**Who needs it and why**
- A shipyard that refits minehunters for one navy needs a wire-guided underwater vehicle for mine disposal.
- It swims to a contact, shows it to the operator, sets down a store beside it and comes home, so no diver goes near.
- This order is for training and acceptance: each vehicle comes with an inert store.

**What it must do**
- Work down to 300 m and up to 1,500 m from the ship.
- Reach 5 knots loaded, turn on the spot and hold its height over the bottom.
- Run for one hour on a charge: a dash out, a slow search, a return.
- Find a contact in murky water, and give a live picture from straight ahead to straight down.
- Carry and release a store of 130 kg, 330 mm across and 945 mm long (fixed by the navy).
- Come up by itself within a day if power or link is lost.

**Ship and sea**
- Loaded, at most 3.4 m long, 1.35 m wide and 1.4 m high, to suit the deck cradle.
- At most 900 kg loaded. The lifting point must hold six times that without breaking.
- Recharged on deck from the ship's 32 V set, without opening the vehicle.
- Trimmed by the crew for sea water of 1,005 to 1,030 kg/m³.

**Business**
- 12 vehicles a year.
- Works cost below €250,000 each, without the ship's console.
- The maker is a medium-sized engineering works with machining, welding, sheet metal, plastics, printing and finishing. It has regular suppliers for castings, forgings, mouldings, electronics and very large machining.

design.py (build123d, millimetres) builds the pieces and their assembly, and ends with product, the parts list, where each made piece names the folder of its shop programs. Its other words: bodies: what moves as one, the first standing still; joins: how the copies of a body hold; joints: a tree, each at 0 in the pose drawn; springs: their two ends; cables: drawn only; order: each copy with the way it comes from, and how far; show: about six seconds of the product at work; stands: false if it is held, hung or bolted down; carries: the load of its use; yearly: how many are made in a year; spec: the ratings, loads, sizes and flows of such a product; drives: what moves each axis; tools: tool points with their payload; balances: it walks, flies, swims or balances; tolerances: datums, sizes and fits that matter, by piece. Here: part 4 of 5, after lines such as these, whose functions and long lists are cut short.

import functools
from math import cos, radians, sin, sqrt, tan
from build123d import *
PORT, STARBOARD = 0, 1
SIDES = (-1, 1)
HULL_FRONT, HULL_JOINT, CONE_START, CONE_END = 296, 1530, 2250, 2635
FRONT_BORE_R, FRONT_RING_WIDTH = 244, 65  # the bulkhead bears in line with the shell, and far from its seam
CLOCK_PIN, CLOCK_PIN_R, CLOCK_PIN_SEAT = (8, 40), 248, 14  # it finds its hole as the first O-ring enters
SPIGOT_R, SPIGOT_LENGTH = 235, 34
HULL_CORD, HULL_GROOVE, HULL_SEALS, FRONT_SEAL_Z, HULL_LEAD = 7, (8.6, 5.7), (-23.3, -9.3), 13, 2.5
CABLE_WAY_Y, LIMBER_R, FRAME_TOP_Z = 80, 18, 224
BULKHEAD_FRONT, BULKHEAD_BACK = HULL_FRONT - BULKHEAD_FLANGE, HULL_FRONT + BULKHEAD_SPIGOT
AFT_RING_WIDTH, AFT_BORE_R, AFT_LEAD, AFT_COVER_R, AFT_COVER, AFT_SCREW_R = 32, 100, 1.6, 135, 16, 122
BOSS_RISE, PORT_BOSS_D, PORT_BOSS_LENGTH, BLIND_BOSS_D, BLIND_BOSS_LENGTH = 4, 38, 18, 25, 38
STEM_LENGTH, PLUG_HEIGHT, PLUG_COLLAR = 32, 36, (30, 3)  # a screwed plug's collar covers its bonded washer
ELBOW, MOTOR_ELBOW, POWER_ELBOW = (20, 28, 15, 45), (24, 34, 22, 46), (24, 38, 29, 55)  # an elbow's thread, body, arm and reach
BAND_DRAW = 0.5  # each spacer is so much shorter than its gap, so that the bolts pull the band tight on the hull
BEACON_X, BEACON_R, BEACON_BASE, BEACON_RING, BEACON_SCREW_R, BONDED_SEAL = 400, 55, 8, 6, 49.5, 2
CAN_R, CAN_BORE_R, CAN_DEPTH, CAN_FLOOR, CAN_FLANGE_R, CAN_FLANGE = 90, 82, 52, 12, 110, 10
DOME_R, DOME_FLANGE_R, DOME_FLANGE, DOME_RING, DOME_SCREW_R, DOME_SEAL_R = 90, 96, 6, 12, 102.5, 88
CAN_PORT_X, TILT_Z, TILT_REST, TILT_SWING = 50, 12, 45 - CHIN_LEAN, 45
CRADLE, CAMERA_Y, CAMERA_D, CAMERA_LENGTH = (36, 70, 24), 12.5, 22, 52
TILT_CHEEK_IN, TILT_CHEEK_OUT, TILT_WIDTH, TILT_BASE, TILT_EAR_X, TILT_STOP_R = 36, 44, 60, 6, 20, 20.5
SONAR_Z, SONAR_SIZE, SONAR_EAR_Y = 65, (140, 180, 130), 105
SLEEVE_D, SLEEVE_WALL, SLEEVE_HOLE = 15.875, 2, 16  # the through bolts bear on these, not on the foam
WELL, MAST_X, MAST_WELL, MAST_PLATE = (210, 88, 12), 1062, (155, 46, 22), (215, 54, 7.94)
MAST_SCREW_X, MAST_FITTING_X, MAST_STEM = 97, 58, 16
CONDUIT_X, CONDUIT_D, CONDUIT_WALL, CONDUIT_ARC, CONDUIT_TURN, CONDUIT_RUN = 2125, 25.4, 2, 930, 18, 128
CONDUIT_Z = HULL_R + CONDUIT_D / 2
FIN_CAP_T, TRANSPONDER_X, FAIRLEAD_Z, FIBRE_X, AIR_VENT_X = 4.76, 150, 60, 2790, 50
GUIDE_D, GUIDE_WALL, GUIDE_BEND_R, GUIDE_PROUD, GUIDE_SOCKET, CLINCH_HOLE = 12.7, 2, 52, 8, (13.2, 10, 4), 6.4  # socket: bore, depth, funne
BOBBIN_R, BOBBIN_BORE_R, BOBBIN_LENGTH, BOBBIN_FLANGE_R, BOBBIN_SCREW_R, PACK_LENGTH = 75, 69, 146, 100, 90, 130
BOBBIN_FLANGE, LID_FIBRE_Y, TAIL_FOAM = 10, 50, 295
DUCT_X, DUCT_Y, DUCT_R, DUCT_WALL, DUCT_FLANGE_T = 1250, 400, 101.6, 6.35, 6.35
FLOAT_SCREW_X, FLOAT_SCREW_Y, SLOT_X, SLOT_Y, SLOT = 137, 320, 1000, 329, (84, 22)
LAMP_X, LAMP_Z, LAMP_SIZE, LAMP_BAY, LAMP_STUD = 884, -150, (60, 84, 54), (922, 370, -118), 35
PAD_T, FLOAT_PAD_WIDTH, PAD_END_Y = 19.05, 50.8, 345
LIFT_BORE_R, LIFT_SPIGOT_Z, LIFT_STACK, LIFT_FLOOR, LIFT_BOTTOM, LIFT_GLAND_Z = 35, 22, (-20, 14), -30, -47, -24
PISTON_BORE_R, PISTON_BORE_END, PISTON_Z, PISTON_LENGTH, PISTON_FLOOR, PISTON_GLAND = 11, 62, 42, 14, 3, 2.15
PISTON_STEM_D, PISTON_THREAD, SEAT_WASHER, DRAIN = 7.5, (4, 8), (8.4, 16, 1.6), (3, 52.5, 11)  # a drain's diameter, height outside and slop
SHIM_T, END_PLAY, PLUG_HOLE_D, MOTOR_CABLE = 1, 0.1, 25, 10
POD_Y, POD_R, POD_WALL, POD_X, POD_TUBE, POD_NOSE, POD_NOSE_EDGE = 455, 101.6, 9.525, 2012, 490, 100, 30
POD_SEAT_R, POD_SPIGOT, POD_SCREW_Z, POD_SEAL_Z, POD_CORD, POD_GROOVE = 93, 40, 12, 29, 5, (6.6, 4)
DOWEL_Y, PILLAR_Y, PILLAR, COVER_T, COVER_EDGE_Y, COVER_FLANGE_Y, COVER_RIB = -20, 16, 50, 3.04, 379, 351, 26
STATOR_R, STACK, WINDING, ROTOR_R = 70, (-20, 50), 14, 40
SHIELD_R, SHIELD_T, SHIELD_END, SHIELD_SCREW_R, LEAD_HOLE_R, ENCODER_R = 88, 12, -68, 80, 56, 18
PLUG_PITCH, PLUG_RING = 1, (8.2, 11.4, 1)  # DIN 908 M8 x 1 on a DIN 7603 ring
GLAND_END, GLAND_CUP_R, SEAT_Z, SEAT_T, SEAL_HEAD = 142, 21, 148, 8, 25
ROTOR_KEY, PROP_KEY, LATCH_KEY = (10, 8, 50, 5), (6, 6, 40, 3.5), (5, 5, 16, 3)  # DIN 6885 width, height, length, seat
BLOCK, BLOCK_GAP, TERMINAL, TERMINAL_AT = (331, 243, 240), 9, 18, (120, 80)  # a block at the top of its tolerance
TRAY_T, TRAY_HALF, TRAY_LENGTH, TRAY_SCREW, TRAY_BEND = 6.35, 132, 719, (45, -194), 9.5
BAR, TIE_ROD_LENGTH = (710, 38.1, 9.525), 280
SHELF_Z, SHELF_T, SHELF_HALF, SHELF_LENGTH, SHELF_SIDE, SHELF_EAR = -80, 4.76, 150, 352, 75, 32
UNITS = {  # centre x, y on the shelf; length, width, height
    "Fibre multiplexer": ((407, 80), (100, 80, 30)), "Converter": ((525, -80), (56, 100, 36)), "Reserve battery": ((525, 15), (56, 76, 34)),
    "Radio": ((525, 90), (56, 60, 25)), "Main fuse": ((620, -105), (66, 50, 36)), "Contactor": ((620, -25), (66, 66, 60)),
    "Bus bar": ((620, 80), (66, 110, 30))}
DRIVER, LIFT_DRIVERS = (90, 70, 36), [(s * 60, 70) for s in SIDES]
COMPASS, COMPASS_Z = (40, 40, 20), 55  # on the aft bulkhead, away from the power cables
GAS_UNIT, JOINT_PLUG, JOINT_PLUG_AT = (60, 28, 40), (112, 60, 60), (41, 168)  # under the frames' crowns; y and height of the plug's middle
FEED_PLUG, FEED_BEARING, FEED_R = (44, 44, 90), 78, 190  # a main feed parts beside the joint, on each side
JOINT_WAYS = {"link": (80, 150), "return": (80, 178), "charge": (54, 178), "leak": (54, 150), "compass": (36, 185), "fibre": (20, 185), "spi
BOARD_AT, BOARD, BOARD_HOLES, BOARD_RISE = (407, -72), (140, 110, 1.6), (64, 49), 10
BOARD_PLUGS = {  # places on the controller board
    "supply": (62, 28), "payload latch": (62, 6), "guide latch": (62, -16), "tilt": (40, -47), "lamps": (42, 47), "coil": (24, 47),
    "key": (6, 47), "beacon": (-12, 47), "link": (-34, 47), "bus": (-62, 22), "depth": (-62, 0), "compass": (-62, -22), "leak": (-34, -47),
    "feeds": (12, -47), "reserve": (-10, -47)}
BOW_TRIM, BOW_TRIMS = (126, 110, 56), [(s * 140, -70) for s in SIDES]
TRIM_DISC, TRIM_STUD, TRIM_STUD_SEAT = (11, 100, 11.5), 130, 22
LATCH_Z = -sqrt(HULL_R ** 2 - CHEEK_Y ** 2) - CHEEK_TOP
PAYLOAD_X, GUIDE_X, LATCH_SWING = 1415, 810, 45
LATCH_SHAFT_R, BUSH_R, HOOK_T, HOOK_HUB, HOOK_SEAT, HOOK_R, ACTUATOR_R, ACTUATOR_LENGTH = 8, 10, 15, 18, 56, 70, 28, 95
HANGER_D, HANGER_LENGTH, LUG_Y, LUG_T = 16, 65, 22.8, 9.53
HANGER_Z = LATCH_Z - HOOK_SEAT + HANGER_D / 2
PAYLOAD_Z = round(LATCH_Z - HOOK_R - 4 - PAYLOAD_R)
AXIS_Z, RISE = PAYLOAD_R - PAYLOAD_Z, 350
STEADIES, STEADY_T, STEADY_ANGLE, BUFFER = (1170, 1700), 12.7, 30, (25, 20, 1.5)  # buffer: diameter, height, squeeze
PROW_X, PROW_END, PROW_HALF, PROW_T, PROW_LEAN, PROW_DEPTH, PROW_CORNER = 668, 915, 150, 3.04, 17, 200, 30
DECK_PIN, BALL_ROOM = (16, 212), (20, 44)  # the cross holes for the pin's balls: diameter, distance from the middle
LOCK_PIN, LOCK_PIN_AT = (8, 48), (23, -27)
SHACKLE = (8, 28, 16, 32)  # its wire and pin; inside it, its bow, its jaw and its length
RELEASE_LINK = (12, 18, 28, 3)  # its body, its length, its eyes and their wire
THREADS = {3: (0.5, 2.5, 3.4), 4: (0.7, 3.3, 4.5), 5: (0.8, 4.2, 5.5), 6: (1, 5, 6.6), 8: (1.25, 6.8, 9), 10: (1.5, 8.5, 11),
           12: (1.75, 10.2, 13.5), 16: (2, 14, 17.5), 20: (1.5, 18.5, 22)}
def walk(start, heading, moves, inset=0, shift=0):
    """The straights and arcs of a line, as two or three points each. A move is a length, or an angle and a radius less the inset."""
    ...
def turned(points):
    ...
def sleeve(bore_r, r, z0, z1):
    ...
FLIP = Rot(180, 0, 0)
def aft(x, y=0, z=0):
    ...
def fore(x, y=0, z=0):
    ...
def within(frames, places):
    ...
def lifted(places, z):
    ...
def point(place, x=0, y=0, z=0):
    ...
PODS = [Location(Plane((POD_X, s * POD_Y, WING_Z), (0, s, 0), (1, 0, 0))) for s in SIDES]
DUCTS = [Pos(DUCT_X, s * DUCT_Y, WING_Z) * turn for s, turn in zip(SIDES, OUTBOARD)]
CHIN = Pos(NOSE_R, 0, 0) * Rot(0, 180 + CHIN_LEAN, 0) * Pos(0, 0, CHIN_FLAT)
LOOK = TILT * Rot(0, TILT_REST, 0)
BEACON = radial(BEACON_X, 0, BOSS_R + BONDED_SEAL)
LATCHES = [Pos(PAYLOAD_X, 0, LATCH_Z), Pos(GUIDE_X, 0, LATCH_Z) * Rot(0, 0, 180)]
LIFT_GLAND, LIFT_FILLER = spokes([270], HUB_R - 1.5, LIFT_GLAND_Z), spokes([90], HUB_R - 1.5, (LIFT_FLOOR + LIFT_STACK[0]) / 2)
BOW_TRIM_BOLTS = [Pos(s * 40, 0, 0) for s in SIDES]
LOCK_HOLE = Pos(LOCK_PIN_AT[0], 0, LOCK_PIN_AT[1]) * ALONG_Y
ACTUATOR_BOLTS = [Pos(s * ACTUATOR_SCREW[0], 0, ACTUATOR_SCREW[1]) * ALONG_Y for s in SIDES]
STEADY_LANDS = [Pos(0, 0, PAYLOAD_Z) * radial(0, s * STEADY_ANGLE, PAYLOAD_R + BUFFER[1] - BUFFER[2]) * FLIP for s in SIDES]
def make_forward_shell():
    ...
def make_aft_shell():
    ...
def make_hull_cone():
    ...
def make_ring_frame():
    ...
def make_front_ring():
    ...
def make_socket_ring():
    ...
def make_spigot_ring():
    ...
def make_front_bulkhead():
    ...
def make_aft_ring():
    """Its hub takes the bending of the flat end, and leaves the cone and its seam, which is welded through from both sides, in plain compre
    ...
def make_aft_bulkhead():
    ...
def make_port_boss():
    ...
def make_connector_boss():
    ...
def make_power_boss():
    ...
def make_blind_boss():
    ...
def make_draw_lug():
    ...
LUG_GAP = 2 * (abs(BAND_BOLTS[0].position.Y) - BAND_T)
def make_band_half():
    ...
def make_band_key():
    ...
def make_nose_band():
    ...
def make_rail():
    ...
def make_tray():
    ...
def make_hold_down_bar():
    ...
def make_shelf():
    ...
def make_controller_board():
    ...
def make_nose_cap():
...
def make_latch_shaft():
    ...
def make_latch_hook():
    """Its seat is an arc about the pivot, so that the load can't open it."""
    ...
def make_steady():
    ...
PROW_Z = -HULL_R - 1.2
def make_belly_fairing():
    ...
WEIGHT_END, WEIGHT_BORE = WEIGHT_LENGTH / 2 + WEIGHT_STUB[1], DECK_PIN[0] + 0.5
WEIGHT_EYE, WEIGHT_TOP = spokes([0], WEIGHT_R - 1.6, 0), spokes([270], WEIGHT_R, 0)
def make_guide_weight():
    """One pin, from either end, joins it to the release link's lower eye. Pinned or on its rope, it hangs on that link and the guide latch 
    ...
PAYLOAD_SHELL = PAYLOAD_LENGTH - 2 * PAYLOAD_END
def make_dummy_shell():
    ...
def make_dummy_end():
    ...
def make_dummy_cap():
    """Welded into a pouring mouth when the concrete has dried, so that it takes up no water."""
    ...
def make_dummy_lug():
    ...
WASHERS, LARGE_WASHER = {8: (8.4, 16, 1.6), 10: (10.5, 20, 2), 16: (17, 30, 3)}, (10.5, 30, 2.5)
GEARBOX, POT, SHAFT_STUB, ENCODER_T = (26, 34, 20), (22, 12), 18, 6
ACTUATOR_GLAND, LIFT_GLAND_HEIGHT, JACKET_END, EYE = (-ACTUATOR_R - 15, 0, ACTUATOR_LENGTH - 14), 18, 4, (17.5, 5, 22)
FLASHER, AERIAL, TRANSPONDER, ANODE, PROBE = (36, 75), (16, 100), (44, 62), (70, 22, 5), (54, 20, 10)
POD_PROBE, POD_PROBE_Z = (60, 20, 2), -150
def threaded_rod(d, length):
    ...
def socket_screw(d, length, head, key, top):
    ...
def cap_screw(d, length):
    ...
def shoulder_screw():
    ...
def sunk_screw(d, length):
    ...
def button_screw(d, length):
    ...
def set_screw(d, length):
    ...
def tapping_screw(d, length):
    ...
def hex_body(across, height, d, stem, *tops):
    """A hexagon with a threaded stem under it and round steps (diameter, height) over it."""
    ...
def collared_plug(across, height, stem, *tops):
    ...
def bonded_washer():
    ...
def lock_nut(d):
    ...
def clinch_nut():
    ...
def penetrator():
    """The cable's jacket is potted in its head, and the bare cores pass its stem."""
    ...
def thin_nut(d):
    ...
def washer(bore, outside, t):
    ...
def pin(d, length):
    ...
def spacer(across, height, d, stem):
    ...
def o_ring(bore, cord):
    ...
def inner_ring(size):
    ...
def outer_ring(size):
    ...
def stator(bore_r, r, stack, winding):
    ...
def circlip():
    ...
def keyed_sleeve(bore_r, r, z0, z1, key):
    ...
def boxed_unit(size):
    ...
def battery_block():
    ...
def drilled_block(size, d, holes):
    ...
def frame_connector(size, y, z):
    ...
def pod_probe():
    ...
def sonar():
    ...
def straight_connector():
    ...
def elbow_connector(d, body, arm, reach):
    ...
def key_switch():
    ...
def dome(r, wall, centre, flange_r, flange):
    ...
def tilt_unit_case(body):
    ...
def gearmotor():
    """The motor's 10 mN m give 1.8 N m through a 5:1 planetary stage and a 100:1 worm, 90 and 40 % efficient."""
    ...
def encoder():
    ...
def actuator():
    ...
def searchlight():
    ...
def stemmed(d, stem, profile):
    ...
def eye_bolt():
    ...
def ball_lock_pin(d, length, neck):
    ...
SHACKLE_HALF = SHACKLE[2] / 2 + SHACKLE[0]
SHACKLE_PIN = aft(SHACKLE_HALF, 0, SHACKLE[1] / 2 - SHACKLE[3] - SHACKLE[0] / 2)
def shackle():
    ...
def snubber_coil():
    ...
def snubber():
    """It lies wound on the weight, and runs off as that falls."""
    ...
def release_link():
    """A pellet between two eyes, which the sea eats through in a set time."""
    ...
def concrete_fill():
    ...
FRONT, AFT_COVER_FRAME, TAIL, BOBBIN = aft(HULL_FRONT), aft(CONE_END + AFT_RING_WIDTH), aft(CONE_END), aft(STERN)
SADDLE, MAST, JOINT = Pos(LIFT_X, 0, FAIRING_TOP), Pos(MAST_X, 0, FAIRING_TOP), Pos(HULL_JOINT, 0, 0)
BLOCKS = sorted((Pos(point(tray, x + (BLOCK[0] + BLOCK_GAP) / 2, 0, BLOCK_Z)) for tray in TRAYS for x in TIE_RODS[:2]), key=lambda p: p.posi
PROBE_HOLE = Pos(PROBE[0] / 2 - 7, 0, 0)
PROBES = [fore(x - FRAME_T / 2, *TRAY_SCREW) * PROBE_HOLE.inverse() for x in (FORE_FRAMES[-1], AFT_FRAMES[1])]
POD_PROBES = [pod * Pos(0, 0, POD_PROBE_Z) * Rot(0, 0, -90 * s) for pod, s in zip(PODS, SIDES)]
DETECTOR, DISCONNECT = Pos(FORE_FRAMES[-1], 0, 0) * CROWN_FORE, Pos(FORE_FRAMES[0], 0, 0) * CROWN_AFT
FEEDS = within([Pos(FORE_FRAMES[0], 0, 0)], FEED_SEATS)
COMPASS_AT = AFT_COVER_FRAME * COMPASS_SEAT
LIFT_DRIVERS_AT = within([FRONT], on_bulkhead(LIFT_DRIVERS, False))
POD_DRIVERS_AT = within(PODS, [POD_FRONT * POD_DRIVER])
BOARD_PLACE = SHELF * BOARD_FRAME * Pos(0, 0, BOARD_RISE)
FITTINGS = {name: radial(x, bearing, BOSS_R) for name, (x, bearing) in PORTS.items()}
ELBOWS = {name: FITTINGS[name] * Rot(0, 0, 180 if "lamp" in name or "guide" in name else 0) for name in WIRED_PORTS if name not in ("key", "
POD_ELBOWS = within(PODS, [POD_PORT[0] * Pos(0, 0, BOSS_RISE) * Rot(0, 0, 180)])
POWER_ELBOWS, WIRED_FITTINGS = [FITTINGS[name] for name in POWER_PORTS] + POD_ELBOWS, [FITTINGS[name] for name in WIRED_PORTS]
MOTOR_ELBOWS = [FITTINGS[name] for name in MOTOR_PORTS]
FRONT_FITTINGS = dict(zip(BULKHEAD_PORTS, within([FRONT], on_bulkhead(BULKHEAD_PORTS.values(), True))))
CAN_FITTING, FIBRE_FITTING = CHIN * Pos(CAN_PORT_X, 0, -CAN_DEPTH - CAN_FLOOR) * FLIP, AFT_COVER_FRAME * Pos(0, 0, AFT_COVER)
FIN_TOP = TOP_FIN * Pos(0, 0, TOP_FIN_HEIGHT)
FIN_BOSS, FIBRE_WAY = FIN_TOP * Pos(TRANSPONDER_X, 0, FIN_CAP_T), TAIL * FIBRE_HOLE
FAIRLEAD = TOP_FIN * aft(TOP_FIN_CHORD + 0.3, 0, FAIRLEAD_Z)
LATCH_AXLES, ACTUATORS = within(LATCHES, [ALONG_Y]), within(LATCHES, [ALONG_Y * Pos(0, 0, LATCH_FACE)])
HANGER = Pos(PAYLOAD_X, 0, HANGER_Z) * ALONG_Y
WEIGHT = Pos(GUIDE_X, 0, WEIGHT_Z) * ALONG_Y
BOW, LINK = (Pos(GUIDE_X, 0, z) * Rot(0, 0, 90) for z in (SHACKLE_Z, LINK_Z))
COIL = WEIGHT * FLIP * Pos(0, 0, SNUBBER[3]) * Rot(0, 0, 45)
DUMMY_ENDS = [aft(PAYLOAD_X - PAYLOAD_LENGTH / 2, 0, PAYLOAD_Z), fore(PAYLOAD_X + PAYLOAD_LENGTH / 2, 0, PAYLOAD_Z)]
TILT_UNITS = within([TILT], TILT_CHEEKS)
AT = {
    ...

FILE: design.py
    "Latch hook": LATCHES, "Latch shaft": LATCH_AXLES, "Latch key": within(LATCH_AXLES, LATCH_KEY_AT), "Hook pin": within(LATCHES, [fore(16)]),
    "Latch actuator": ACTUATORS, "Latch actuator output": ACTUATORS, "Actuator screw": within(LATCHES, lifted(ACTUATOR_BOLTS, LATCH_FACE + 6)),
    "Steady": [Pos(x, 0, LATCH_Z) for x in STEADIES], "Buffer": within([Pos(x, 0, 0) for x in STEADIES], STEADY_LANDS), "Belly fairing": [Pos(PROW_X, 0, PROW_Z)],
    "Guide weight": [WEIGHT], "Eye bolt": within([WEIGHT], WEIGHT_EYE), "Rope snubber": [COIL], "Deck pin": [WEIGHT * FLIP * Pos(0, 0, WEIGHT_END)],
    "Rope shackle": [BOW], "Shackle pin": [BOW * SHACKLE_PIN], "Release link": [LINK], "Payload pin": [LATCHES[0] * LOCK_HOLE * FLIP * Pos(0, 0, LATCH_FACE)],
    "Dummy shell": [Pos(PAYLOAD_X - PAYLOAD_SHELL / 2, 0, PAYLOAD_Z)], "Dummy fill": [aft(PAYLOAD_X, 0, PAYLOAD_Z)],
    "Dummy end": DUMMY_ENDS, "Dummy cap": DUMMY_ENDS,
    "Dummy lug": [Pos(PAYLOAD_X, s * (LUG_Y + LUG_T / 2), HANGER_Z) for s in SIDES],
    "Hanger bolt": [HANGER * FLIP * Pos(0, 0, LUG_Y + LUG_T)], "Hanger nut": lifted([HANGER], HANGER_LENGTH - LUG_Y - LUG_T),
}


def copies(name, piece):
    return [Pos(0, 0, AXIS_Z) * place * piece for place in AT[name]]


if __name__ == "__main__":
    assembly = Compound(children=[
        *copies("Forward shell", make_forward_shell()),  # Forward shell
        *copies("Aft shell", make_aft_shell()),  # Aft shell
        *copies("Hull cone", make_hull_cone()),  # Hull cone
        *copies("Ring frame", make_ring_frame()),  # Ring frame
        *copies("Front ring", make_front_ring()),  # Front ring
        *copies("Socket ring", make_socket_ring()),  # Socket ring
        *copies("Spigot ring", make_spigot_ring()),  # Spigot ring
        *copies("Aft ring", make_aft_ring()),  # Aft ring
        *copies("Front bulkhead", make_front_bulkhead()),  # Front bulkhead
        *copies("Aft bulkhead", make_aft_bulkhead()),  # Aft bulkhead
        *copies("Port boss", make_port_boss()),  # Port boss
        *copies("Connector boss", make_connector_boss()),  # Connector boss
        *copies("Power boss", make_power_boss()),  # Power boss
        *copies("Blind boss", make_blind_boss()),  # Blind boss
        *copies("Draw lug", make_draw_lug()),  # Draw lug
        *copies("Band half", make_band_half()),  # Band half
        *copies("Band key", make_band_key()),  # Band key
        *copies("Nose band", make_nose_band()),  # Nose band
        *copies("Band bolt", cap_screw(8, 35)),  # Band bolt
        *copies("Band nut", lock_nut(8)),  # Band nut
        *copies("Clocking pin", pin(*CLOCK_PIN)),  # Clocking pin
        *copies("Band spacer", sleeve(4.2, 8, 0, LUG_GAP - BAND_DRAW)),  # Band spacer
        *copies("Nose band bolt", cap_screw(5, 20)),  # Nose band bolt
        *copies("Nose band nut", lock_nut(5)),  # Nose band nut
        *copies("Joint O-ring", o_ring(2 * (SPIGOT_R - HULL_GROOVE[1]), HULL_CORD)),  # Joint O-ring
        *copies("Front O-ring", o_ring(2 * (FRONT_BORE_R - HULL_GROOVE[1]), HULL_CORD)),  # Front O-ring
        *copies("Aft O-ring", o_ring(2 * (AFT_BORE_R - POD_GROOVE[1]), POD_CORD)),  # Aft O-ring
        *copies("Front bulkhead screw", cap_screw(6, 40)),  # Front bulkhead screw
        *copies("Aft bulkhead screw", cap_screw(6, 30)),  # Aft bulkhead screw
        *copies("Elbow connector", elbow_connector(*ELBOW)),  # Elbow connector
        *copies("Connector nut", thin_nut(ELBOW[0])),  # Connector nut
        *copies("Power connector", elbow_connector(*POWER_ELBOW)),  # Power connector
        *copies("Motor connector", elbow_connector(*MOTOR_ELBOW)),  # Motor connector
        *copies("Power connector nut", thin_nut(POWER_ELBOW[0])),  # Power connector nut
        *copies("Straight connector", straight_connector()),  # Straight connector
        *copies("Plug seal", bonded_washer()),  # Plug seal
        *copies("Air coupling", collared_plug(24, 10, 16, (22, 26))),  # Air coupling
        *copies("Relief valve", collared_plug(26, 8, 16, (22, 16))),  # Relief valve
        *copies("Key switch", key_switch()),  # Key switch
        *copies("Charging socket", hex_body(26, 5, 20, STEM_LENGTH, (28, 16))),  # Charging socket
        *copies("Depth sensor", collared_plug(26, 10, STEM_LENGTH, (18, 22))),  # Depth sensor
        *copies("Anode", turned([(5.5, 0), (ANODE[0] / 2, 0), (ANODE[0] / 2 - 6, ANODE[1], 6), (10, ANODE[1]), (10, ANODE[2]), (5.5, ANODE[2])])),  # Anode
        *copies("Anode screw, thread lock", cap_screw(10, 20)),  # Anode screw, thread lock
        *copies("Rail", make_rail()),  # Rail
        *copies("Rail screw, thread lock", cap_screw(5, 40)),  # Rail screw, thread lock
        *copies("Tray", make_tray()),  # Tray
        *copies("Tray screw", cap_screw(6, 16)),  # Tray screw
        *copies("Battery block", battery_block()),  # Battery block
        *copies("Hold-down bar", make_hold_down_bar()),  # Hold-down bar
        *copies("Tie rod", threaded_rod(8, TIE_ROD_LENGTH)),  # Tie rod
        *copies("Tie rod nut", lock_nut(8)),  # Tie rod nut
        *copies("Bow trim weight", drilled_block(BOW_TRIM, SLEEVE_HOLE, BOW_TRIM_BOLTS)),  # Bow trim weight
        *copies("Trim sleeve", make_trim_sleeve()),  # Trim sleeve
        *copies("Bow trim screw, thread lock", cap_screw(10, 80)),  # Bow trim screw, thread lock
        *copies("Trim stud, thread lock", threaded_rod(10, TRIM_STUD)),  # Trim stud, thread lock
        *copies("Trim disc", washer(*TRIM_DISC)),  # Trim disc
        *copies("Trim washer", washer(*LARGE_WASHER)),  # Trim washer
        *copies("Trim nut", lock_nut(10)),  # Trim nut
        *copies("Leak probe", drilled_block(PROBE, THREADS[6][2], [PROBE_HOLE])),  # Leak probe
        *copies("Probe screw", cap_screw(6, 20)),  # Probe screw
        *copies("Pod leak probe", pod_probe()),  # Pod leak probe
        *copies("Hydrogen detector", boxed_unit(GAS_UNIT)),  # Hydrogen detector
        *copies("Hydrogen catalyst", boxed_unit(GAS_UNIT)),  # Hydrogen catalyst
        *copies("Joint connector", frame_connector(JOINT_PLUG, *JOINT_PLUG_AT)),  # Joint connector
        *copies("Feed connector", frame_connector(FEED_PLUG, 0, FEED_R)),  # Feed connector
        *copies("Frame unit screw, thread lock", cap_screw(4, 12)),  # Frame unit screw, thread lock
        *copies("Shelf", make_shelf()),  # Shelf
        *copies("Shelf screw, thread lock", cap_screw(6, 16)),  # Shelf screw, thread lock
        *copies("Fibre multiplexer", boxed_unit(UNITS["Fibre multiplexer"][1])),  # Fibre multiplexer
        *copies("Converter", boxed_unit(UNITS["Converter"][1])),  # Converter
        *copies("Compass", boxed_unit(COMPASS)),  # Compass
        *copies("Compass screw, thread lock", cap_screw(4, 10)),  # Compass screw, thread lock
        *copies("Reserve battery", boxed_unit(UNITS["Reserve battery"][1])),  # Reserve battery
        *copies("Radio", boxed_unit(UNITS["Radio"][1])),  # Radio
        *copies("Main fuse", boxed_unit(UNITS["Main fuse"][1])),  # Main fuse
        *copies("Contactor", boxed_unit(UNITS["Contactor"][1])),  # Contactor
        *copies("Bus bar", boxed_unit(UNITS["Bus bar"][1])),  # Bus bar
        *copies("Unit screw, thread lock", cap_screw(4, 8)),  # Unit screw, thread lock
        *copies("Vertical driver", boxed_unit(DRIVER)),  # Vertical driver
        *copies("Main driver", boxed_unit(DRIVER)),  # Main driver
        *copies("Driver screw, thread lock", cap_screw(4, 10)),  # Driver screw, thread lock
        *copies("Controller board", make_controller_board()),  # Controller board
        *copies("Board spacer", spacer(5, BOARD_RISE, 3, 6)),  # Board spacer
        *copies("Board screw", cap_screw(3, 8)),  # Board screw
        *copies("Sonar", sonar()),  # Sonar
        *copies("Sonar screw", cap_screw(6, 16)),  # Sonar screw
        *copies("Nose cap", make_nose_cap()),  # Nose cap
        *copies("Nose screw", sunk_screw(4, 14)),  # Nose screw
        *copies("Backing ring", make_backing_ring()),  # Backing ring
        *copies("Camera can", make_camera_can()),  # Camera can
        *copies("Camera dome", dome(DOME_R, 8, 2, DOME_FLANGE_R, DOME_FLANGE)),  # Camera dome
        *copies("Dome ring", make_dome_ring()),  # Dome ring
        *copies("Dome O-ring", o_ring(173, 3)),  # Dome O-ring
        *copies("Dome screw", cap_screw(5, 20)),  # Dome screw
        *copies("Chin screw", cap_screw(5, 35)),  # Chin screw
        *copies("Tilt frame", make_tilt_frame()),  # Tilt frame
        *copies("Tilt frame screw", cap_screw(4, 12)),  # Tilt frame screw
        *copies("Camera cradle", make_camera_cradle()),  # Camera cradle
        *copies("Colour camera", pin(CAMERA_D, CAMERA_LENGTH)),  # Colour camera
        *copies("Low-light camera", pin(CAMERA_D, CAMERA_LENGTH)),  # Low-light camera
        *copies("Camera set screw", set_screw(4, 6)),  # Camera set screw
        *copies("Axle set screw", set_screw(3, 8)),  # Axle set screw
        *copies("Tilt bearing outer", outer_ring("686")),  # Tilt bearing outer
        *copies("Tilt bearing inner", inner_ring("686")),  # Tilt bearing inner
        *copies("Tilt stop", pin(3, 14)),  # Tilt stop
        *copies("Potentiometer", tilt_unit_case(sleeve(0, POT[0] / 2, 0, POT[1]))),  # Potentiometer
        *copies("Potentiometer shaft", pin(6, SHAFT_STUB + 7.5)),  # Potentiometer shaft
        *copies("Tilt gearmotor", gearmotor()),  # Tilt gearmotor
        *copies("Tilt gearmotor output", pin(6, SHAFT_STUB + 7.5)),  # Tilt gearmotor output
        *copies("Tilt unit screw", cap_screw(3, 8)),  # Tilt unit screw
        *copies("Beacon seal", bonded_washer()),  # Beacon seal
        *copies("Beacon base", make_beacon_base()),  # Beacon base
        *copies("Beacon flash", turned([(0, 0), (24, 0), (24, 6), (9, 6), (9, 16, 8), (0, 16)])),  # Beacon flash
        *copies("Beacon dome", dome(42, 4, -12, 44, 3)),  # Beacon dome
        *copies("Beacon ring", make_beacon_ring()),  # Beacon ring
        *copies("Beacon O-ring", o_ring(77.5, 2.5)),  # Beacon O-ring
        *copies("Beacon screw", sunk_screw(3, 12)),  # Beacon screw
        *copies("Dorsal fairing", make_dorsal_fairing()),  # Dorsal fairing
        *copies("Fairing foam", fairing_foam()),  # Fairing foam
        *copies("Fairing sleeve", make_fairing_sleeve()),  # Fairing sleeve
        *copies("Float sleeve", make_float_sleeve()),  # Float sleeve
        *copies("Through bolt washer", washer(*LARGE_WASHER)),  # Through bolt washer
        *copies("Fairing bolt, thread lock", cap_screw(10, 180)),  # Fairing bolt, thread lock
        *copies("Float bolt, thread lock", cap_screw(10, 170)),  # Float bolt, thread lock
        *copies("Lifting post", make_lifting_post()),  # Lifting post
        *copies("Lifting saddle", make_lifting_saddle()),  # Lifting saddle
        *copies("Lifting bail", make_lifting_bail()),  # Lifting bail
        *copies("Saddle screw, thread lock", cap_screw(12, 30)),  # Saddle screw, thread lock
        *copies("Saddle ear screw", tapping_screw(4.2, 19)),  # Saddle ear screw
        *copies("Mast plate", make_mast_plate()),  # Mast plate
        *copies("Mast screw", tapping_screw(4.2, 19)),  # Mast screw
        *copies("Flasher", stemmed(12, MAST_STEM, [(FLASHER[0] / 2, 0), (FLASHER[0] / 2 - 3, FLASHER[1], 8)])),  # Flasher
        *copies("Aerial", stemmed(12, MAST_STEM, [(AERIAL[0] / 2, 0), (AERIAL[0] / 2, 22), (2.5, 30), (2.5, AERIAL[1])])),  # Aerial
        *copies("Mast nut, thread lock", thin_nut(12)),  # Mast nut, thread lock
        *copies("Spine conduit", make_spine_conduit()),  # Spine conduit
        *copies("Conduit cleat", make_conduit_cleat()),  # Conduit cleat
        *copies("Cleat screw, thread lock", cap_screw(10, 20)),  # Cleat screw, thread lock
        *copies("Tail tube", make_tail_tube()),  # Tail tube
        *copies("Tail foam", tail_foam()),  # Tail foam
        *copies("Tail screw", sunk_screw(6, 16)),  # Tail screw
        *copies("Plate fin", make_plate_fin()),  # Plate fin
        *copies("Upright fin", make_upright_fin()),  # Upright fin
        *copies("Fin cap", make_fin_cap()),  # Fin cap
        *copies("Fairlead", make_fairlead()),  # Fairlead
        *copies("Transponder", stemmed(20, PORT_BOSS_LENGTH, [(TRANSPONDER[0] / 2, 0), (TRANSPONDER[0] / 2, TRANSPONDER[1] - 14), (29, TRANSPONDER[1] - 12), (29, TRANSPONDER[1], 4)])),  # Transponder
        *copies("Fibre guide", make_fibre_guide()),  # Fibre guide
        *copies("Bobbin nut", clinch_nut()),  # Bobbin nut
        *copies("Bobbin can", make_bobbin_can()),  # Bobbin can
        *copies("Bobbin lid", make_bobbin_lid()),  # Bobbin lid
        *copies("Fibre pack", sleeve(25, BOBBIN_BORE_R - 0.3, 0, PACK_LENGTH)),  # Fibre pack
        *copies("Bobbin screw, thread lock", cap_screw(5, 20)),  # Bobbin screw, thread lock
        *copies("Bobbin lid screw", sunk_screw(4, 16)),  # Bobbin lid screw
        *copies("Port float", make_port_float()),  # Port float
        *copies("Starboard float", make_starboard_float()),  # Starboard float
        *copies("Port float foam", float_piece(False, PORT)),  # Port float foam
        *copies("Starboard float foam", float_piece(False, STARBOARD)),  # Starboard float foam
        *copies("Float vent screw", tapping_screw(4.2, 19)),  # Float vent screw
        *copies("Float pad", make_float_pad()),  # Float pad
        *copies("Lamp pad", make_lamp_pad()),  # Lamp pad
        *copies("Searchlight", searchlight()),  # Searchlight
        *copies("Lamp washer", washer(*WASHERS[10])),  # Lamp washer
        *copies("Lamp nut", lock_nut(10)),  # Lamp nut
        *copies("Spar pad", make_spar_pad()),  # Spar pad
        *copies("Spar", make_spar()),  # Spar
        *copies("Spar screw", cap_screw(12, 35)),  # Spar screw
        *copies("Spar dowel", pin(10, 30)),  # Spar dowel
        *copies("Cover pillar", spacer(13, PILLAR, 6, 12)),  # Cover pillar
        *copies("Cover screw, thread lock", button_screw(6, 12)),  # Cover screw, thread lock
        *copies("Left wing cover", make_left_wing_cover()),  # Left wing cover
        *copies("Right wing cover", make_right_wing_cover()),  # Right wing cover
        *copies("Left wing foam", wing_foam(PORT)),  # Left wing foam
        *copies("Right wing foam", wing_foam(STARBOARD)),  # Right wing foam
        *copies("Wing foam screw", tapping_screw(4.2, 19)),  # Wing foam screw
        *copies("Duct", make_duct()),  # Duct
        *copies("Duct flange", make_duct_flange()),  # Duct flange
        *copies("Thruster cap", make_thruster_cap()),  # Thruster cap
        *copies("Thruster case", make_thruster_case()),  # Thruster case
        *copies("Thruster shaft", make_thruster_shaft()),  # Thruster shaft
        *copies("Vertical stator", stator(21.5, LIFT_BORE_R - 0.03, LIFT_STACK, 6)),  # Vertical stator
        *copies("Vertical rotor", sleeve(8.03, 21, *LIFT_STACK)),  # Vertical rotor
        *copies("Vertical bearing outer", outer_ring("6001")),  # Vertical bearing outer
        *copies("Vertical bearing inner", inner_ring("6001")),  # Vertical bearing inner
        *copies("Vertical shaft seal", sleeve(6, 11, 0, 7)),  # Vertical shaft seal
        *copies("Cap O-ring", o_ring(66, 2.5)),  # Cap O-ring
        *copies("Thruster gland", penetrator()),  # Thruster gland
        *copies("Bearing shim", washer(20, 27.9, SHIM_T)),  # Bearing shim
        *copies("Compensator piston", make_compensator_piston()),  # Compensator piston
        *copies("Compensator spring", make_compensator_spring()),  # Compensator spring
        *copies("Spring seat", washer(*SEAT_WASHER)),  # Spring seat
        *copies("Piston O-ring", o_ring(2 * (PISTON_BORE_R - PISTON_GLAND), 2.5)),  # Piston O-ring
        *copies("Case screw", sunk_screw(3, 12)),  # Case screw
        *copies("Arm screw", sunk_screw(4, 16)),  # Arm screw
        *copies("Left vertical propeller", make_left_vertical_propeller()),  # Left vertical propeller
        *copies("Right vertical propeller", make_right_vertical_propeller()),  # Right vertical propeller
        *copies("Drive pin", pin(3, 24)),  # Drive pin
        *copies("Thrust washer", washer(*WASHERS[10])),  # Thrust washer
        *copies("Vertical propeller washer", washer(*WASHERS[8])),  # Vertical propeller washer
        *copies("Vertical propeller nut", lock_nut(8)),  # Vertical propeller nut
        *copies("Pod tube", make_pod_tube()),  # Pod tube
        *copies("Pod nose", make_pod_nose()),  # Pod nose
        *copies("Motor housing", make_motor_housing()),  # Motor housing
        *copies("End shield", make_end_shield()),  # End shield
        *copies("Bearing retainer", make_bearing_retainer()),  # Bearing retainer
        *copies("Seal gland", make_seal_gland()),  # Seal gland
        *copies("Main shaft", make_main_shaft()),  # Main shaft
        *copies("Shroud spider", make_shroud_spider()),  # Shroud spider
        *copies("Shroud", make_shroud()),  # Shroud
        *copies("Main stator", stator(ROTOR_R + 0.8, STATOR_R - 0.03, STACK, WINDING)),  # Main stator
        *copies("Main rotor", keyed_sleeve(16.03, ROTOR_R, *STACK, ROTOR_KEY)),  # Main rotor
        *copies("Pod O-ring", o_ring(2 * (POD_SEAT_R - POD_GROOVE[1]), POD_CORD)),  # Pod O-ring
        *copies("Pod screw", sunk_screw(6, 20)),  # Pod screw
        *copies("Thrust bearing outer", outer_ring("7205")),  # Thrust bearing outer
        *copies("Thrust bearing inner", inner_ring("7205")),  # Thrust bearing inner
        *copies("Front bearing outer", outer_ring("6205")),  # Front bearing outer
        *copies("Front bearing inner", inner_ring("6205")),  # Front bearing inner
        *copies("Bearing nut", turned([(12.5, 0), (16, 0), (19, 1.7), (19, 7), (12.5, 7)])),  # Bearing nut
        *copies("Lip seal", sleeve(11, 17.5, 0, 7)),  # Lip seal
        *copies("Seal circlip", circlip()),  # Seal circlip
        *copies("Face seal head", turned([(10.96, 0), (18, 0), (18, SEAL_HEAD - 4), (14.5, SEAL_HEAD - 4), (14.5, SEAL_HEAD), (10.96, SEAL_HEAD)])),  # Face seal head
        *copies("Face seal seat", sleeve(12, 18.54, 0, SEAT_T)),  # Face seal seat
        *copies("Gland O-ring", o_ring(48, 2.5)),  # Gland O-ring
        *copies("Rotor key", key_shape(ROTOR_KEY, ROTOR_KEY[1])),  # Rotor key
        *copies("Propeller key", key_shape(PROP_KEY, PROP_KEY[1])),  # Propeller key
        *copies("Oil plug", socket_screw(8, 8, [(4, 0), (6, 0), (6, 3)], 4, 3)),  # Oil plug
        *copies("Oil plug ring", washer(*PLUG_RING)),  # Oil plug ring
        *copies("Encoder magnet", pin(6, 3)),  # Encoder magnet
        *copies("Encoder", encoder()),  # Encoder
        *copies("Encoder screw", cap_screw(3, 12)),  # Encoder screw
        *copies("Shield screw", cap_screw(6, 25)),  # Shield screw
        *copies("Retainer screw", cap_screw(4, 14)),  # Retainer screw
        *copies("Spider screw", cap_screw(6, 30)),  # Spider screw
        *copies("Left main propeller", make_left_main_propeller()),  # Left main propeller
        *copies("Right main propeller", make_right_main_propeller()),  # Right main propeller
        *copies("Main propeller washer", washer(*WASHERS[16])),  # Main propeller washer
        *copies("Main propeller nut", lock_nut(16)),  # Main propeller nut
        *copies("Latch cheek", make_latch_cheek()),  # Latch cheek
        *copies("Latch bush", make_latch_bush()),  # Latch bush
        *copies("Latch hook", make_latch_hook()),  # Latch hook
        *copies("Latch shaft", make_latch_shaft()),  # Latch shaft
        *copies("Latch key", key_shape(LATCH_KEY, LATCH_KEY[1])),  # Latch key
        *copies("Hook pin", pin(5, 32)),  # Hook pin
        *copies("Latch actuator", actuator()),  # Latch actuator
        *copies("Latch actuator output", keyed_sleeve(LATCH_SHAFT_R, BUSH_R + 4, 3, 27.5, LATCH_KEY)),  # Latch actuator output
        *copies("Actuator screw", cap_screw(5, 16)),  # Actuator screw
        *copies("Steady", make_steady()),  # Steady
        *copies("Buffer", stemmed(6, 10, [(BUFFER[0] / 2, 0), (BUFFER[0] / 2, BUFFER[1], 1)])),  # Buffer
        *copies("Belly fairing", make_belly_fairing()),  # Belly fairing

        *copies("Guide weight", make_guide_weight()),  # Guide weight
        *copies("Eye bolt", eye_bolt()),  # Eye bolt
        *copies("Rope snubber", snubber()),  # Rope snubber
        *copies("Deck pin", ball_lock_pin(*DECK_PIN, 14)),  # Deck pin
        *copies("Payload pin", ball_lock_pin(*LOCK_PIN, 30)),  # Payload pin
        *copies("Rope shackle", shackle()),  # Rope shackle
        *copies("Shackle pin", set_screw(SHACKLE[0], 2 * SHACKLE_HALF)),  # Shackle pin
        *copies("Release link", release_link()),  # Release link
        *copies("Dummy shell", make_dummy_shell()),  # Dummy shell
        *copies("Dummy end", make_dummy_end()),  # Dummy end
        *copies("Dummy cap", make_dummy_cap()),  # Dummy cap
        *copies("Dummy lug", make_dummy_lug()),  # Dummy lug
        *copies("Dummy fill", concrete_fill()),  # Dummy fill
        *copies("Hanger bolt", shoulder_screw()),  # Hanger bolt
        *copies("Hanger nut", lock_nut(12)),  # Hanger nut
    ])

PLATE, ALLOY, STAINLESS, BRONZE, ACETAL = "aluminium 5052-H32", "aluminium 6061-T6", "stainless steel 316", "phosphor bronze", "acetal (POM)"
YELLOW, YELLOW_PLASTIC, GREY, BLACK, WHITE, RUBBER = "#f2d21b paint", "#f2d21b plastic", "dark grey paint", "black plastic", "white plastic", "black rubber"
BRIGHT, ANODISED, BLACK_ANODISED = "stainless steel", "aluminium", "black anodised aluminium"
MAIN_MOTOR = "frameless brushless motor 32 V 2 kW, 16 N m, 1,200 rpm"
VERTICAL_MOTOR = "frameless brushless motor with Hall sensors 32 V 600 W, 3 N m, 2,000 rpm"
GEARMOTOR, POTENTIOMETER = "DC motor with 500:1 planetary and worm gear, 12 V 5 W, 1.5 N m, suppressed", "servo potentiometer 10k"
ACTUATOR = "sealed worm actuator with position switches and potentiometer, 12 V 25 W, 20 N m, 600 m"
THRUST_BEARING, FACE_SEAL = "angular contact ball bearing 7205", "mechanical face seal 22, carbon on ceramic, with rubber bellows and cup, 40 bar"
BONDED_WASHER = "bonded sealing washer M20"
FOAM = "rigid closed-cell foam of two-part polyurethane resin, poured in lifts of 2 litres, 320 kg/m3, 8 MPa"


def made(name, material, finish, *threads):
    return {name: {"folder": name.lower().replace(" ", "_").replace("-", "_"), "material": material, "finish": finish, **({"threads": list(threads)} if threads else {})}}


def stock(name):
    return {"bought": name, "finish": BRIGHT, **({} if "BEARING" in name else {"material": STAINLESS})}


def seal(name):
    return {"bought": name, "finish": RUBBER, "material": "rubber NBR"}


def thread(d, z0, z1, male=True, pitch=None):
    return {"male": male, "d": d, "pitch": pitch or THREADS[d][0], "from": [0, 0, z0], "to": [0, 0, z1]}


def unit(name, finish, grams, material=None, *threads):
    return {"bought": name, "finish": finish, "grams": grams, **({"material": material} if material else {}), **({"threads": list(threads)} if threads else {})}


def fitting(name, finish, grams, stem=STEM_LENGTH, d=20):
    return unit(name, finish, grams, None, thread(d, 0, -stem, pitch=1.5))


def stretched(size):
    """An O-ring that is bought 2 to 4 % under its groove, and drawn as it lies there."""
    return seal(f"O-ring {size}, NBR 70")


# ---------------------------------------------------------------- cable runs
def run(d, *corners, start="hull", end="hull", finish=RUBBER, bend=None):
    """A cable along straight runs, with bends of over three diameters' radius."""
    at = [Vector(corner) + (0, 0, AXIS_Z) for corner in corners]
    ways = [(b - a).normalized() for a, b in zip(at, at[1:])]
    points = [(at[0], ways[0])]
    for corner, before, after in zip(at[1:], ways, ways[1:]):
        reach = (bend or 3.3 * d) * tan(radians(before.get_angle(after)) / 2)
        points += [(corner - before * reach, before), (corner + after * reach, after)]
    points.append((at[-1], ways[-1]))
    bodies = [start] + [end] * (len(points) - 1)
    return {"d": d, "finish": finish, "through": [[body, figures(p), figures(way, 3)] for body, (p, way) in zip(bodies, points)]}


def figures(vector, digits=2):
    return [round(v, digits) + 0.0 for v in Vector(vector)]


def level(p, z):
    return Vector(p.X, p.Y, z)


def arch(d, a, b, z, finish=RUBBER):
    """Up from one terminal, across at a height and down to another."""
    return run(d, a, level(a, z), level(b, z), b, finish=finish)


def terminal(name, x=0, y=0):
    return point(AT[name][0], x, y, UNITS[name][1][2])


def plug(name):
    return point(BOARD_PLACE, *BOARD_PLUGS[name], BOARD[2])


def pole(block, end):
    return point(BLOCKS[block], end * TERMINAL_AT[0], TERMINAL_AT[1], BLOCK[2] + TERMINAL)


def to_stem(fitting, lead, x=0, y=0):
    """The last two corners of a cable that ends on a fitting's inner side."""
    return point(fitting, x, y, -STEM_LENGTH - lead), point(fitting, x, y, -STEM_LENGTH)


def from_elbow(elbow, lead, size=ELBOW):
    arm, reach = size[2:]
    return point(elbow, reach, 0, (arm + 1) / 2), point(elbow, reach + lead, 0, (arm + 1) / 2)


def from_plug(fitting, lead):
    return point(fitting, z=PLUG_HEIGHT), point(fitting, z=PLUG_HEIGHT + lead)


def to_key(d, source, z, x, y, finish=RUBBER):
    lane, stem = to_stem(FITTINGS["key"], 34, x, y)
    return run(d, source, level(source, z), level(lane, z), lane, stem, finish=finish)


def along_hull(d, source, z, port, lead=36, y=0):
    """Up from the shelf, over to a port's lane and aft along it."""
    lane, stem = to_stem(FITTINGS[port], lead, 0, y)
    return run(d, source, level(source, z), (min(RISER_X, lane.X - 40), lane.Y, lane.Z), lane, stem)


def in_lane(way, x):
    return Vector(x, *JOINT_WAYS[way])


def over_joint(d, way, before, after, finish=RUBBER):
    """The two cables that meet in one way of the joint connector."""
    front = DISCONNECT.position.X
    return [run(d, *before, in_lane(way, front), finish=finish), run(d, in_lane(way, front + JOINT_PLUG[2]), *after, finish=finish)]


def under_detector(y, z=FRAME_TOP_Z - GAS_UNIT[1] / 2):
    return Vector(DETECTOR.position.X - GAS_UNIT[2] / 2, y, z)


def to_probe(k):
    return point(PROBES[k], -5, 0, PROBE[2] + 22), point(PROBES[k], -5, 0, PROBE[2])


def side_cables(side):
    s, name, pod, duct = SIDES[side], ("port", "starboard")[side], PODS[side], DUCTS[side]
    feed, driver, motor = terminal("Bus bar", 22, 12 + s * 30), LIFT_DRIVERS_AT[side], POD_DRIVERS_AT[side]
    branch, lamp = terminal("Bus bar", -22, 25 + s * 12), plug("lamps") + (s * 2, 0, 0)
    main, lift, light = (to_stem(FITTINGS[f"{name} {what}"], lead) for what, lead in (("main", 58), ("lift", 36), ("lamp", 30)))
    jacket, cores = (point(duct * LIFT_GLAND[0], z=z) for z in (JACKET_END, -8.5))
    socket, feed_plug = (point(FEEDS[side], 0, FEED_R - FRAME_TOP_Z, z) for z in (0, FEED_PLUG[2]))
    lamp_side = Vector(LAMP_X, s * (FLOAT_SCREW_Y - LAMP_SIZE[1] / 2), LAMP_Z)
    on_driver = lambda frame, x, y, z=0: point(frame, x, y, DRIVER[2] + z)
    return [
        run(18, feed, level(feed, 62), (RISER_X + (-10, 70)[side], socket.Y, socket.Z), socket), run(18, feed_plug, (main[0].X, socket.Y, socket.Z), *main),
        run(18, *from_elbow(POWER_ELBOWS[side], 60, POWER_ELBOW), *from_elbow(POD_ELBOWS[side], 60, POWER_ELBOW)[::-1]),
        run(18, *to_stem(POD_ELBOWS[side], 73.6)[::-1], on_driver(motor, 0, 0)),
        run(2.5, *[point(POD_PROBES[side], r, 0, 0) for r in (POD_R - POD_WALL - POD_PROBE[2], 70)], on_driver(motor, 30, 0, 60), on_driver(motor, 30, 0)),
        run(16, on_driver(motor, -30, 0), on_driver(motor, -30, 0, 90), point(pod, LEAD_HOLE_R, 0, -200), point(pod, LEAD_HOLE_R, 0, STACK[0] - WINDING)),
        run(4, on_driver(motor, 0, 25), on_driver(motor, 0, 25, 330), point(pod, z=SHIELD_END - 60), point(pod, z=SHIELD_END - ENCODER_T)),
        run(MOTOR_CABLE, branch, level(branch, 95), on_driver(driver, -25, 0, 70), on_driver(driver, -25, 0)),
        run(MOTOR_CABLE, on_driver(driver, 15, s * 15), on_driver(driver, 15, s * 15, 50), (500, s * 184, 15), (RISER_X + 30, s * 184, -55), (lift[0].X, s * 184, -55), *lift),
        run(MOTOR_CABLE, *from_elbow(MOTOR_ELBOWS[side], 34, MOTOR_ELBOW), (DUCT_X, s * 258, jacket.Z), jacket), run(7.5, jacket, cores),
        run(4, plug("bus") + (0, s * 3, 0), level(plug("bus") + (0, s * 3, 0), -20), (412, s * 40, 0), on_driver(driver, 30, -s * 20, 40), on_driver(driver, 30, -s * 20)),
        run(5, lamp, level(lamp, 8), (RISER_X, light[0].Y, 8), (RISER_X, light[0].Y, light[0].Z), *light),
        run(6, *from_elbow(ELBOWS[f"{name} lamp"], 30), lamp_side - (0, s * 38, 0), lamp_side)]


def latch_cables(k, name):
    source, (lane, stem) = plug(name), to_stem(FITTINGS[name], 30)
    y = CABLE_WAY_Y * SIDES[lane.Y > 0]
    gland = [point(ACTUATORS[k], ACTUATOR_GLAND[0] - lead, 0, ACTUATOR_GLAND[2]) for lead in (18, 0)]
    return [run(5, source, level(source, 22), (RISER_X, y, 22), (RISER_X, y, lane.Z), (lane.X, y, lane.Z), stem), run(6, *from_elbow(ELBOWS[name], 18), *gland)]


def camera_cables():
    stem = lambda y: [point(CHIN, CAN_PORT_X, y, STEM_LENGTH - CAN_DEPTH - CAN_FLOOR + z) for z in (22, 0)]
    back = lambda y, z: point(LOOK, 0, y, -CAMERA_LENGTH / 2 - z)
    wires = [run(2.5, back(y, 0), back(y, 22), point(CHIN, 29, y, -36), point(CHIN, 29, y / 3, -10), *stem(y / 3), start="camera") for y in (-CAMERA_Y, CAMERA_Y)]
    for unit, s, top in zip(TILT_UNITS, SIDES, (POT[1], GEARBOX[2])):
        wires.append(run(2.5, point(unit, z=top), point(unit, z=top + 9), point(CHIN, 36, s * (TILT_CHEEK_OUT + top), 6), *stem(s * 7.5)))
    return wires


RISER_X = BULKHEAD_BACK + SHELF_LENGTH + 14
RED = "red rubber"
SPINE = [Vector(p.X, 0, p.Y) for part in walk((CONDUIT_X, CONDUIT_Z), 0, [CONDUIT_MOVES[0], *[(-CONDUIT_TURN / 3, CONDUIT_ARC)] * 3, CONDUIT_RUN + 40]) for p in part[-1:]]
LOWER_EYE = point(LINK, z=-RELEASE_LINK[1] - 1.5 * RELEASE_LINK[2])
CORD_ENDS = [point(COIL, *(snubber_coil() @ end)) for end in (0, 1)]
HANK = [*[LOWER_EYE + step for step in ((0, 0, 0), (0, 0, -28), (-14, 10, -28), (-14, 10, 82))], (GUIDE_X - 75, 105, -372), (GUIDE_X - 90, 105, -315),
        (GUIDE_X - 90, CORD_ENDS[1].Y, -315), CORD_ENDS[1] - (75, 0, 0), CORD_ENDS[1]]

# The electrics
#   Battery rail: four 8 V 200 Ah blocks in series, 32 V, through the 250 A main fuse; charged at 38.4 V through the capped socket, the hydrogen detector's
#     cut-out and the 40 A fuse. Every cable that crosses the hull's joint parts there: the main feeds at their two connectors, the rest at the joint connector.
#   Hydrogen: on charge hoses open both air couplings, and 2 m3/h of air is blown from one to the other. In the shut hull two catalysts burn off what the
#     cells give, and the relief valve bounds the pressure. At 1 %, a quarter of the explosive limit, the detector breaks the charge and the hotel rail.
#   Drive rail: 32 V, 250 A through the contactor to the bus bar; 125 A slow fuses to the two main drivers (74 A rated, 140 A peak; 2 x 16 mm2 with the
#     RS-485 pair from the board), 30 A slow fuses to the two vertical drivers (23 A rated, 39 A peak; 2 x 6 mm2). Each main driver feeds its stator and reads
#     its encoder and its pod's leak probe; each vertical driver feeds its stator and reads the Hall sensors in it, over 3 x 4 mm2 and five signal cores, through
#     a motor connector with 50 A contacts. No motor has a brake; the worms of the camera and the latches lock themselves.
#     The main drivers are set to give more than their rated current for 10 s at most, in which the vehicle gathers way.
#   Hotel rail: through the 10 A fuse, the detector and one pole of the key switch to the converter; from there 12 V, 12 A to the controller board, the
#     multiplexer, the radio and the reserve battery's charger. The sonar, the cameras and the transponder are fed from the board, by way of the multiplexer.
#   Safe rail: the hotel rail or, through the key switch's third pole, the 10.8 V reserve battery; it feeds the processor, the guide latch, the beacon,
#     the flasher, the transponder and the depth sensor. The processor drops the guide weight when the hotel rail or the link fails, or a probe is wet,
#     but only while the depth sensor, zeroed on deck and temperature-compensated to within 1 m, reads over 2 m; a reading outside 4 to 20 mA counts as none. If it can't,
#     the release link corrodes through in a day. Both drop the weight whether its deck pin is in or out.
#   Controller board: reversing relays for the two latches (2 A) and an H-bridge for the camera tilt (0.5 A); switched outputs for the
#     searchlights (3.4 A), the beacon and flasher (0.5 A) and the contactor's coil (0.4 A); inputs for the potentiometer, the latches'
#     switches, depth and leak; the compass is on the RS-485 bus. Each feed that leaves the hull has a resettable fuse of its own.
#   Stop: the key switch's second pole and the controller's stop output are in series with the contactor's coil, and either cuts all four drives.
CABLES = [
    run(12, pole(0, -1), level(pole(0, -1), 140), level(terminal("Main fuse", 20), 120), terminal("Main fuse", 20), finish=RED),
    *[arch(12, pole(k, 1), pole(k + 1, -1), 140, RED) for k in (0, 2)],
    *over_joint(12, "link", [pole(1, 1), in_lane("link", pole(1, 1).X)], [in_lane("link", pole(2, -1).X), pole(2, -1)], RED),
    *over_joint(12, "return", [terminal("Bus bar", 0, 40), level(terminal("Bus bar", 0, 40), JOINT_WAYS["return"][1]), in_lane("return", RISER_X + 60)],
                [in_lane("return", pole(3, 1).X), pole(3, 1)]),
    arch(12, terminal("Main fuse", -2, -8), terminal("Contactor", -2, 0), 26, RED), arch(12, terminal("Contactor", -22, -20), terminal("Bus bar", -22, -40), 26, RED),
    run(8, terminal("Main fuse", -22, 12), level(terminal("Main fuse", -22, 12), 110), under_detector(-20, 150), under_detector(-20), finish=RED),
    *over_joint(8, "charge", [under_detector(20), under_detector(20, JOINT_WAYS["charge"][1]), in_lane("charge", RISER_X)],
                [in_lane("charge", 1750), (1950, *tuple(to_stem(FITTINGS["charge"], 36, y=-4.5)[0])[1:]), *to_stem(FITTINGS["charge"], 36, y=-4.5)], RED),
    run(3, terminal("Bus bar", -26, 0), level(terminal("Bus bar", -26, 0), 110), under_detector(8, 150), under_detector(8)),
    run(8, *to_stem(FITTINGS["charge"], 40, y=4.5)[::-1], pole(3, 1) + (-6, 0, 50), pole(3, 1) + (-6, 0, 0)),
    to_key(4, under_detector(-6), 70, 4, 4, RED), to_key(4, terminal("Converter", 14, -35), 60, 4, -4, RED), to_key(4, plug("key"), 50, -4, 4),
    to_key(4, terminal("Reserve battery", 14, -25), 40, -4, -4, RED), arch(4, terminal("Converter", 0, 40), terminal("Reserve battery", 0, -25), -20, RED),
    arch(4, terminal("Reserve battery", -14, -25), plug("reserve"), -8, RED), arch(4, plug("feeds"), terminal("Fibre multiplexer", 0, -25), -18, RED),
    arch(5, terminal("Bus bar", -26, -12), terminal("Converter", 14, 35), -2), arch(5, terminal("Converter", -14, 35), plug("supply"), -14, RED),
    arch(4, terminal("Converter", -14, 10), terminal("Fibre multiplexer", 35, -25), -6, RED), arch(4, plug("coil"), terminal("Contactor", 20, 20), 2),
    arch(4, plug("link"), terminal("Fibre multiplexer", -30, -25), -24),
    *over_joint(4, "compass", [plug("compass"), level(plug("compass"), -10), (440, -60, 60), in_lane("compass", 480)],
                [in_lane("compass", 2350), point(COMPASS_AT, z=COMPASS[2] + 60), point(COMPASS_AT, z=COMPASS[2])]),
    arch(4, terminal("Radio", -15), terminal("Fibre multiplexer", 35, 10), -26),
    arch(4, plug("bus") - (5, 0, 0), terminal("Bus bar", -8, -25), 10), along_hull(4, plug("beacon") + (4, 0, 0), 100, "mast", 50, -4),
    run(4, plug("beacon"), level(plug("beacon"), 120), point(BEACON, z=-80), point(BEACON, z=BEACON_BASE)),
    run(3, plug("leak"), level(plug("leak"), 15), (490, -180, 15), (490, -175, -110), (490, TRAY_SCREW[0], -200), *to_probe(0)),
    *over_joint(3, "leak", [plug("leak") + (5, 0, 0), level(plug("leak") + (5, 0, 0), 90), in_lane("leak", 560)],
                [in_lane("leak", 1540), (1860, 165, 110), (1860, 165, -180), (1860, 90, -217), *to_probe(1)]),
    run(4, plug("depth"), level(plug("depth"), -32), (392, 165, 10), *to_stem(FRONT_FITTINGS["depth"], 89)),
    run(5, terminal("Fibre multiplexer", 0, 25), level(terminal("Fibre multiplexer", 0, 25), 150), (407, -120, 150), *to_stem(FRONT_FITTINGS["sonar"], 104)),
    run(5, terminal("Fibre multiplexer", -20, 5), level(terminal("Fibre multiplexer", -20, 5), -15), (387, 5, -15), *to_stem(FRONT_FITTINGS["camera"], 57)),
    run(4, plug("tilt"), level(plug("tilt"), -18), (412, -5, -25), point(FRONT_FITTINGS["camera"], 0, 5, -STEM_LENGTH - 72), point(FRONT_FITTINGS["camera"], 0, 5, -STEM_LENGTH)),
    along_hull(5, terminal("Radio", 15), 130, "mast", 50, 4),
    *over_joint(5, "spine", [terminal("Fibre multiplexer", 20, -5), level(terminal("Fibre multiplexer", 20, -5), 140), in_lane("spine", RISER_X)], to_stem(FITTINGS["spine"], 52)),
    *over_joint(3, "fibre", [terminal("Fibre multiplexer", 15, 25), level(terminal("Fibre multiplexer", 15, 25), 120), in_lane("fibre", RISER_X)],
                [in_lane("fibre", 2350), *to_stem(FIBRE_FITTING, 80)]),
    *side_cables(PORT), *side_cables(STARBOARD), *latch_cables(0, "payload latch"), *latch_cables(1, "guide latch"), *camera_cables(),
    run(8, *from_plug(FRONT_FITTINGS["sonar"], 45), (BULKHEAD_FRONT - PLUG_HEIGHT - 45, -SONAR_SIZE[1] / 2, SONAR_Z)),
    run(8, *from_plug(FRONT_FITTINGS["camera"], 50), point(CAN_FITTING, z=PLUG_HEIGHT)),
    *[run(5, *[point(FITTINGS["mast"], s * 3, 0, PLUG_HEIGHT + z) for z in (0, 25)], *[point(MAST, s * MAST_FITTING_X, 0, z) for z in (-45, MAST_PLATE[2] - MAST_STEM)]) for s in SIDES],
    run(6, from_elbow(ELBOWS["spine"], 0)[0], *SPINE, point(FIN_TOP, TRANSPONDER_X, 0, -120), point(FIN_BOSS, z=BOSS_RISE - PORT_BOSS_LENGTH)),
    run(3, *from_plug(FIBRE_FITTING, 20), point(BOBBIN, 0, LID_FIBRE_Y, -BOBBIN_LENGTH - 40), point(BOBBIN, 0, LID_FIBRE_Y, -2 - PACK_LENGTH)),
    run(1, point(BOBBIN, 0, -25, -80), point(BOBBIN, z=-110), point(BOBBIN, z=-BOBBIN_LENGTH)), run(1, point(FAIRLEAD, z=20), point(FAIRLEAD, z=50)),  # the fibre
    run(7.8, (GUIDE_START, 0, 0), point(FIBRE_WAY, z=-GUIDE_RISE), point(FIBRE_WAY, z=FAIRLEAD_Z), point(FAIRLEAD, z=20), finish=WHITE, bend=GUIDE_BEND_R),  # its PTFE liner
    run(8, *HANK, start="release link", end="guide weight", finish="white rope", bend=8),  # the guide rope, from the release link to the snubber
    run(8, CORD_ENDS[0], point(AT["Eye bolt"][0], 0, -EYE[0], EYE[2]), start="guide weight", end="guide weight", finish="white rope"),  # the snubber's lashing
]


# ---------------------------------------------------------------- order of assembly
UP, DOWN, AHEAD, ASTERN = (0, 0, 1), (0, 0, -1), (-1, 0, 0), (1, 0, 0)
PIN_DRAW, WEIGHT_FALL = DECK_PIN[1] + 5, 140


def ids(name, *which):
    return [f"{name}-{k + 1}" for k in which or range(len(AT[name]))]


def share(names, k, parts=2):
    """The copies of these pieces that belong to one of several like sub-assemblies."""
    return [copy for name in names for copy in ids(name)[k * len(AT[name]) // parts:(k + 1) * len(AT[name]) // parts]]


def place_of(copy):
    name, number = copy.rsplit("-", 1)
    return AT[name][int(number) - 1]


def put(names, way, travel):
    return [{"put": names, "from": figures(way, 4), "travel": travel}]


def each(names, way, travel):
    return [step for name in names for step in put([name], way, travel)]


def fit(names, travel, way=UP):
    """Each copy comes along an axis of its own; those that come the same way share a step."""
    steps = {}
    for copy in ids(names) if isinstance(names, str) else names:
        steps.setdefault(tuple(figures(point(place_of(copy), *way) - place_of(copy).position, 4)), []).append(copy)
    return [step for way, names in steps.items() for step in put(names, way, travel)]


def by_path(names, *moves):
    return [{"put": names, "path": [figures(move) for move in moves]}]


def laid(names, how="opened"):
    return [{"put": [name], "in_place": how} for name in names]


def group(name, first, steps, way, travel):
    return [{"group": name, "steps": [{"put": first}, *steps]}, *put(["@" + name], way, travel)]


def on_shell(name, x0=HULL_FRONT, x1=CONE_START):
    return [copy for copy in ids(name) if x0 < place_of(copy).position.X < x1 and abs(place_of(copy).position.Y) < PAD_END_Y]


def hull_steps(half, x0, x1):
    """What is welded to a hull half from outside, and what is fitted and wired in it while it is empty and open."""
    here = lambda *names: [copy for name in names for copy in on_shell(name, x0, x1)]
    way, rails = (ASTERN, AHEAD)[half], share(["Rail"], half)
    tray = [*put(share(["Battery block"], half), UP, 30), *put(ids("Hold-down bar", half), UP, 60), *put(share(["Tie rod"], half), UP, 290), *fit(share(["Tie rod nut"], half), 30)]

    def inside(names, travel):
        """In at the open end along the hull's axis, across to its place, and on along its own axis."""
        for copy in here(*names):
            off = point(place_of(copy), z=travel)
            yield from by_path([copy], off - place_of(copy).position, (0, -off.Y, -off.Z), Vector(way) * 1300)

    return [
        *fit(here("Port boss", "Connector boss", "Power boss", "Blind boss", "Draw lug"), 60), *put(here("Lifting post"), UP, 60), *put(here("Steady"), DOWN, 100),
        *fit(here("Spar pad", "Float pad", "Lamp pad"), 150, (0, 1, 0)), *(put(ids("Latch cheek"), DOWN, 60) + put(ids("Belly fairing"), DOWN, 200) if half == 0 else []),
        *fit(here("Spar dowel"), 30), *fit(here("Plug seal"), 10),
        *fit(here("Elbow connector", "Motor connector", "Power connector", "Straight connector", "Key switch", "Charging socket", "Air coupling", "Relief valve"), 36),
        *inside(["Connector nut", "Power connector nut"], 20), *(group("beacon", ids("Beacon base"), BEACON_STEPS, UP, 30) if half == 0 else []),
        *by_path(here("Leak probe"), (0, 0, 150), (-450, 0, 0)), *inside(["Probe screw"], 25),
        *inside(["Hydrogen detector", "Hydrogen catalyst", "Joint connector", "Feed connector"], 10), *inside(["Frame unit screw, thread lock"], 70),
        *[step for c, s in zip(rails, SIDES) for step in by_path([c], (0, -s * 40, 25), Vector(way) * 900)], *fit(share(["Rail screw, thread lock"], half), 45),
        *group(("forward", "aft")[half] + " battery", ids("Tray", half), tray, way, 900), *fit(share(["Tray screw"], half), 20)]


def vertical_steps(k):
    one = lambda *names: share(names, k)
    lower, upper = (one("Vertical bearing outer")[n:n + 1] + one("Vertical bearing inner")[n:n + 1] for n in (0, 1))
    rotor = [*put(one("Vertical rotor"), UP, 60), *put(lower, DOWN, 60), *put(upper, UP, 15)]
    cap = [*laid(one("Cap O-ring")), *put(one("Spring seat"), DOWN, 55), *put(one("Compensator spring"), DOWN, 50),
           *group(f"piston {k + 1}", one("Compensator piston"), laid(one("Piston O-ring")), DOWN, 40)]
    thruster = [*put(one("Vertical shaft seal"), UP, 100), *put(one("Vertical stator"), UP, 80), *fit(one("Thruster gland"), 10),
                *group(f"vertical rotor {k + 1}", one("Thruster shaft"), rotor, UP, 140),
                *put(one("Bearing shim"), UP, 20), *group(f"thruster cap {k + 1}", one("Thruster cap"), cap, UP, 30), *fit(one("Case screw"), 15),
                *fit(ids("Oil plug ring", 2 + k), 10), *fit(ids("Oil plug", 2 + k), 15), *put(one("Thrust washer"), DOWN, 40), *fit(one("Drive pin"), 30),
                *put(ids(("Left", "Right")[k] + " vertical propeller"), DOWN, 40), *fit(one("Vertical propeller washer"), 20), *fit(one("Vertical propeller nut"), 20)]
    duct = [*put(one("Duct flange"), DOWN, 20), *group(f"vertical thruster {k + 1}", one("Thruster case"), thruster, UP, 170), *fit(one("Arm screw"), 20)]
    side = ("Port", "Starboard")[k]
    # Here and in the fairing the foam is poured through the bolt holes, which are bored out again for the sleeves
    wing = [*laid(ids(side + " float foam"), "poured"), *fit(one("Float vent screw"), 25), *group(f"duct {k + 1}", one("Duct"), duct, DOWN, 170)]
    return group(f"float {k + 1}", ids(side + " float"), wing, (0, SIDES[k], 0), 360)
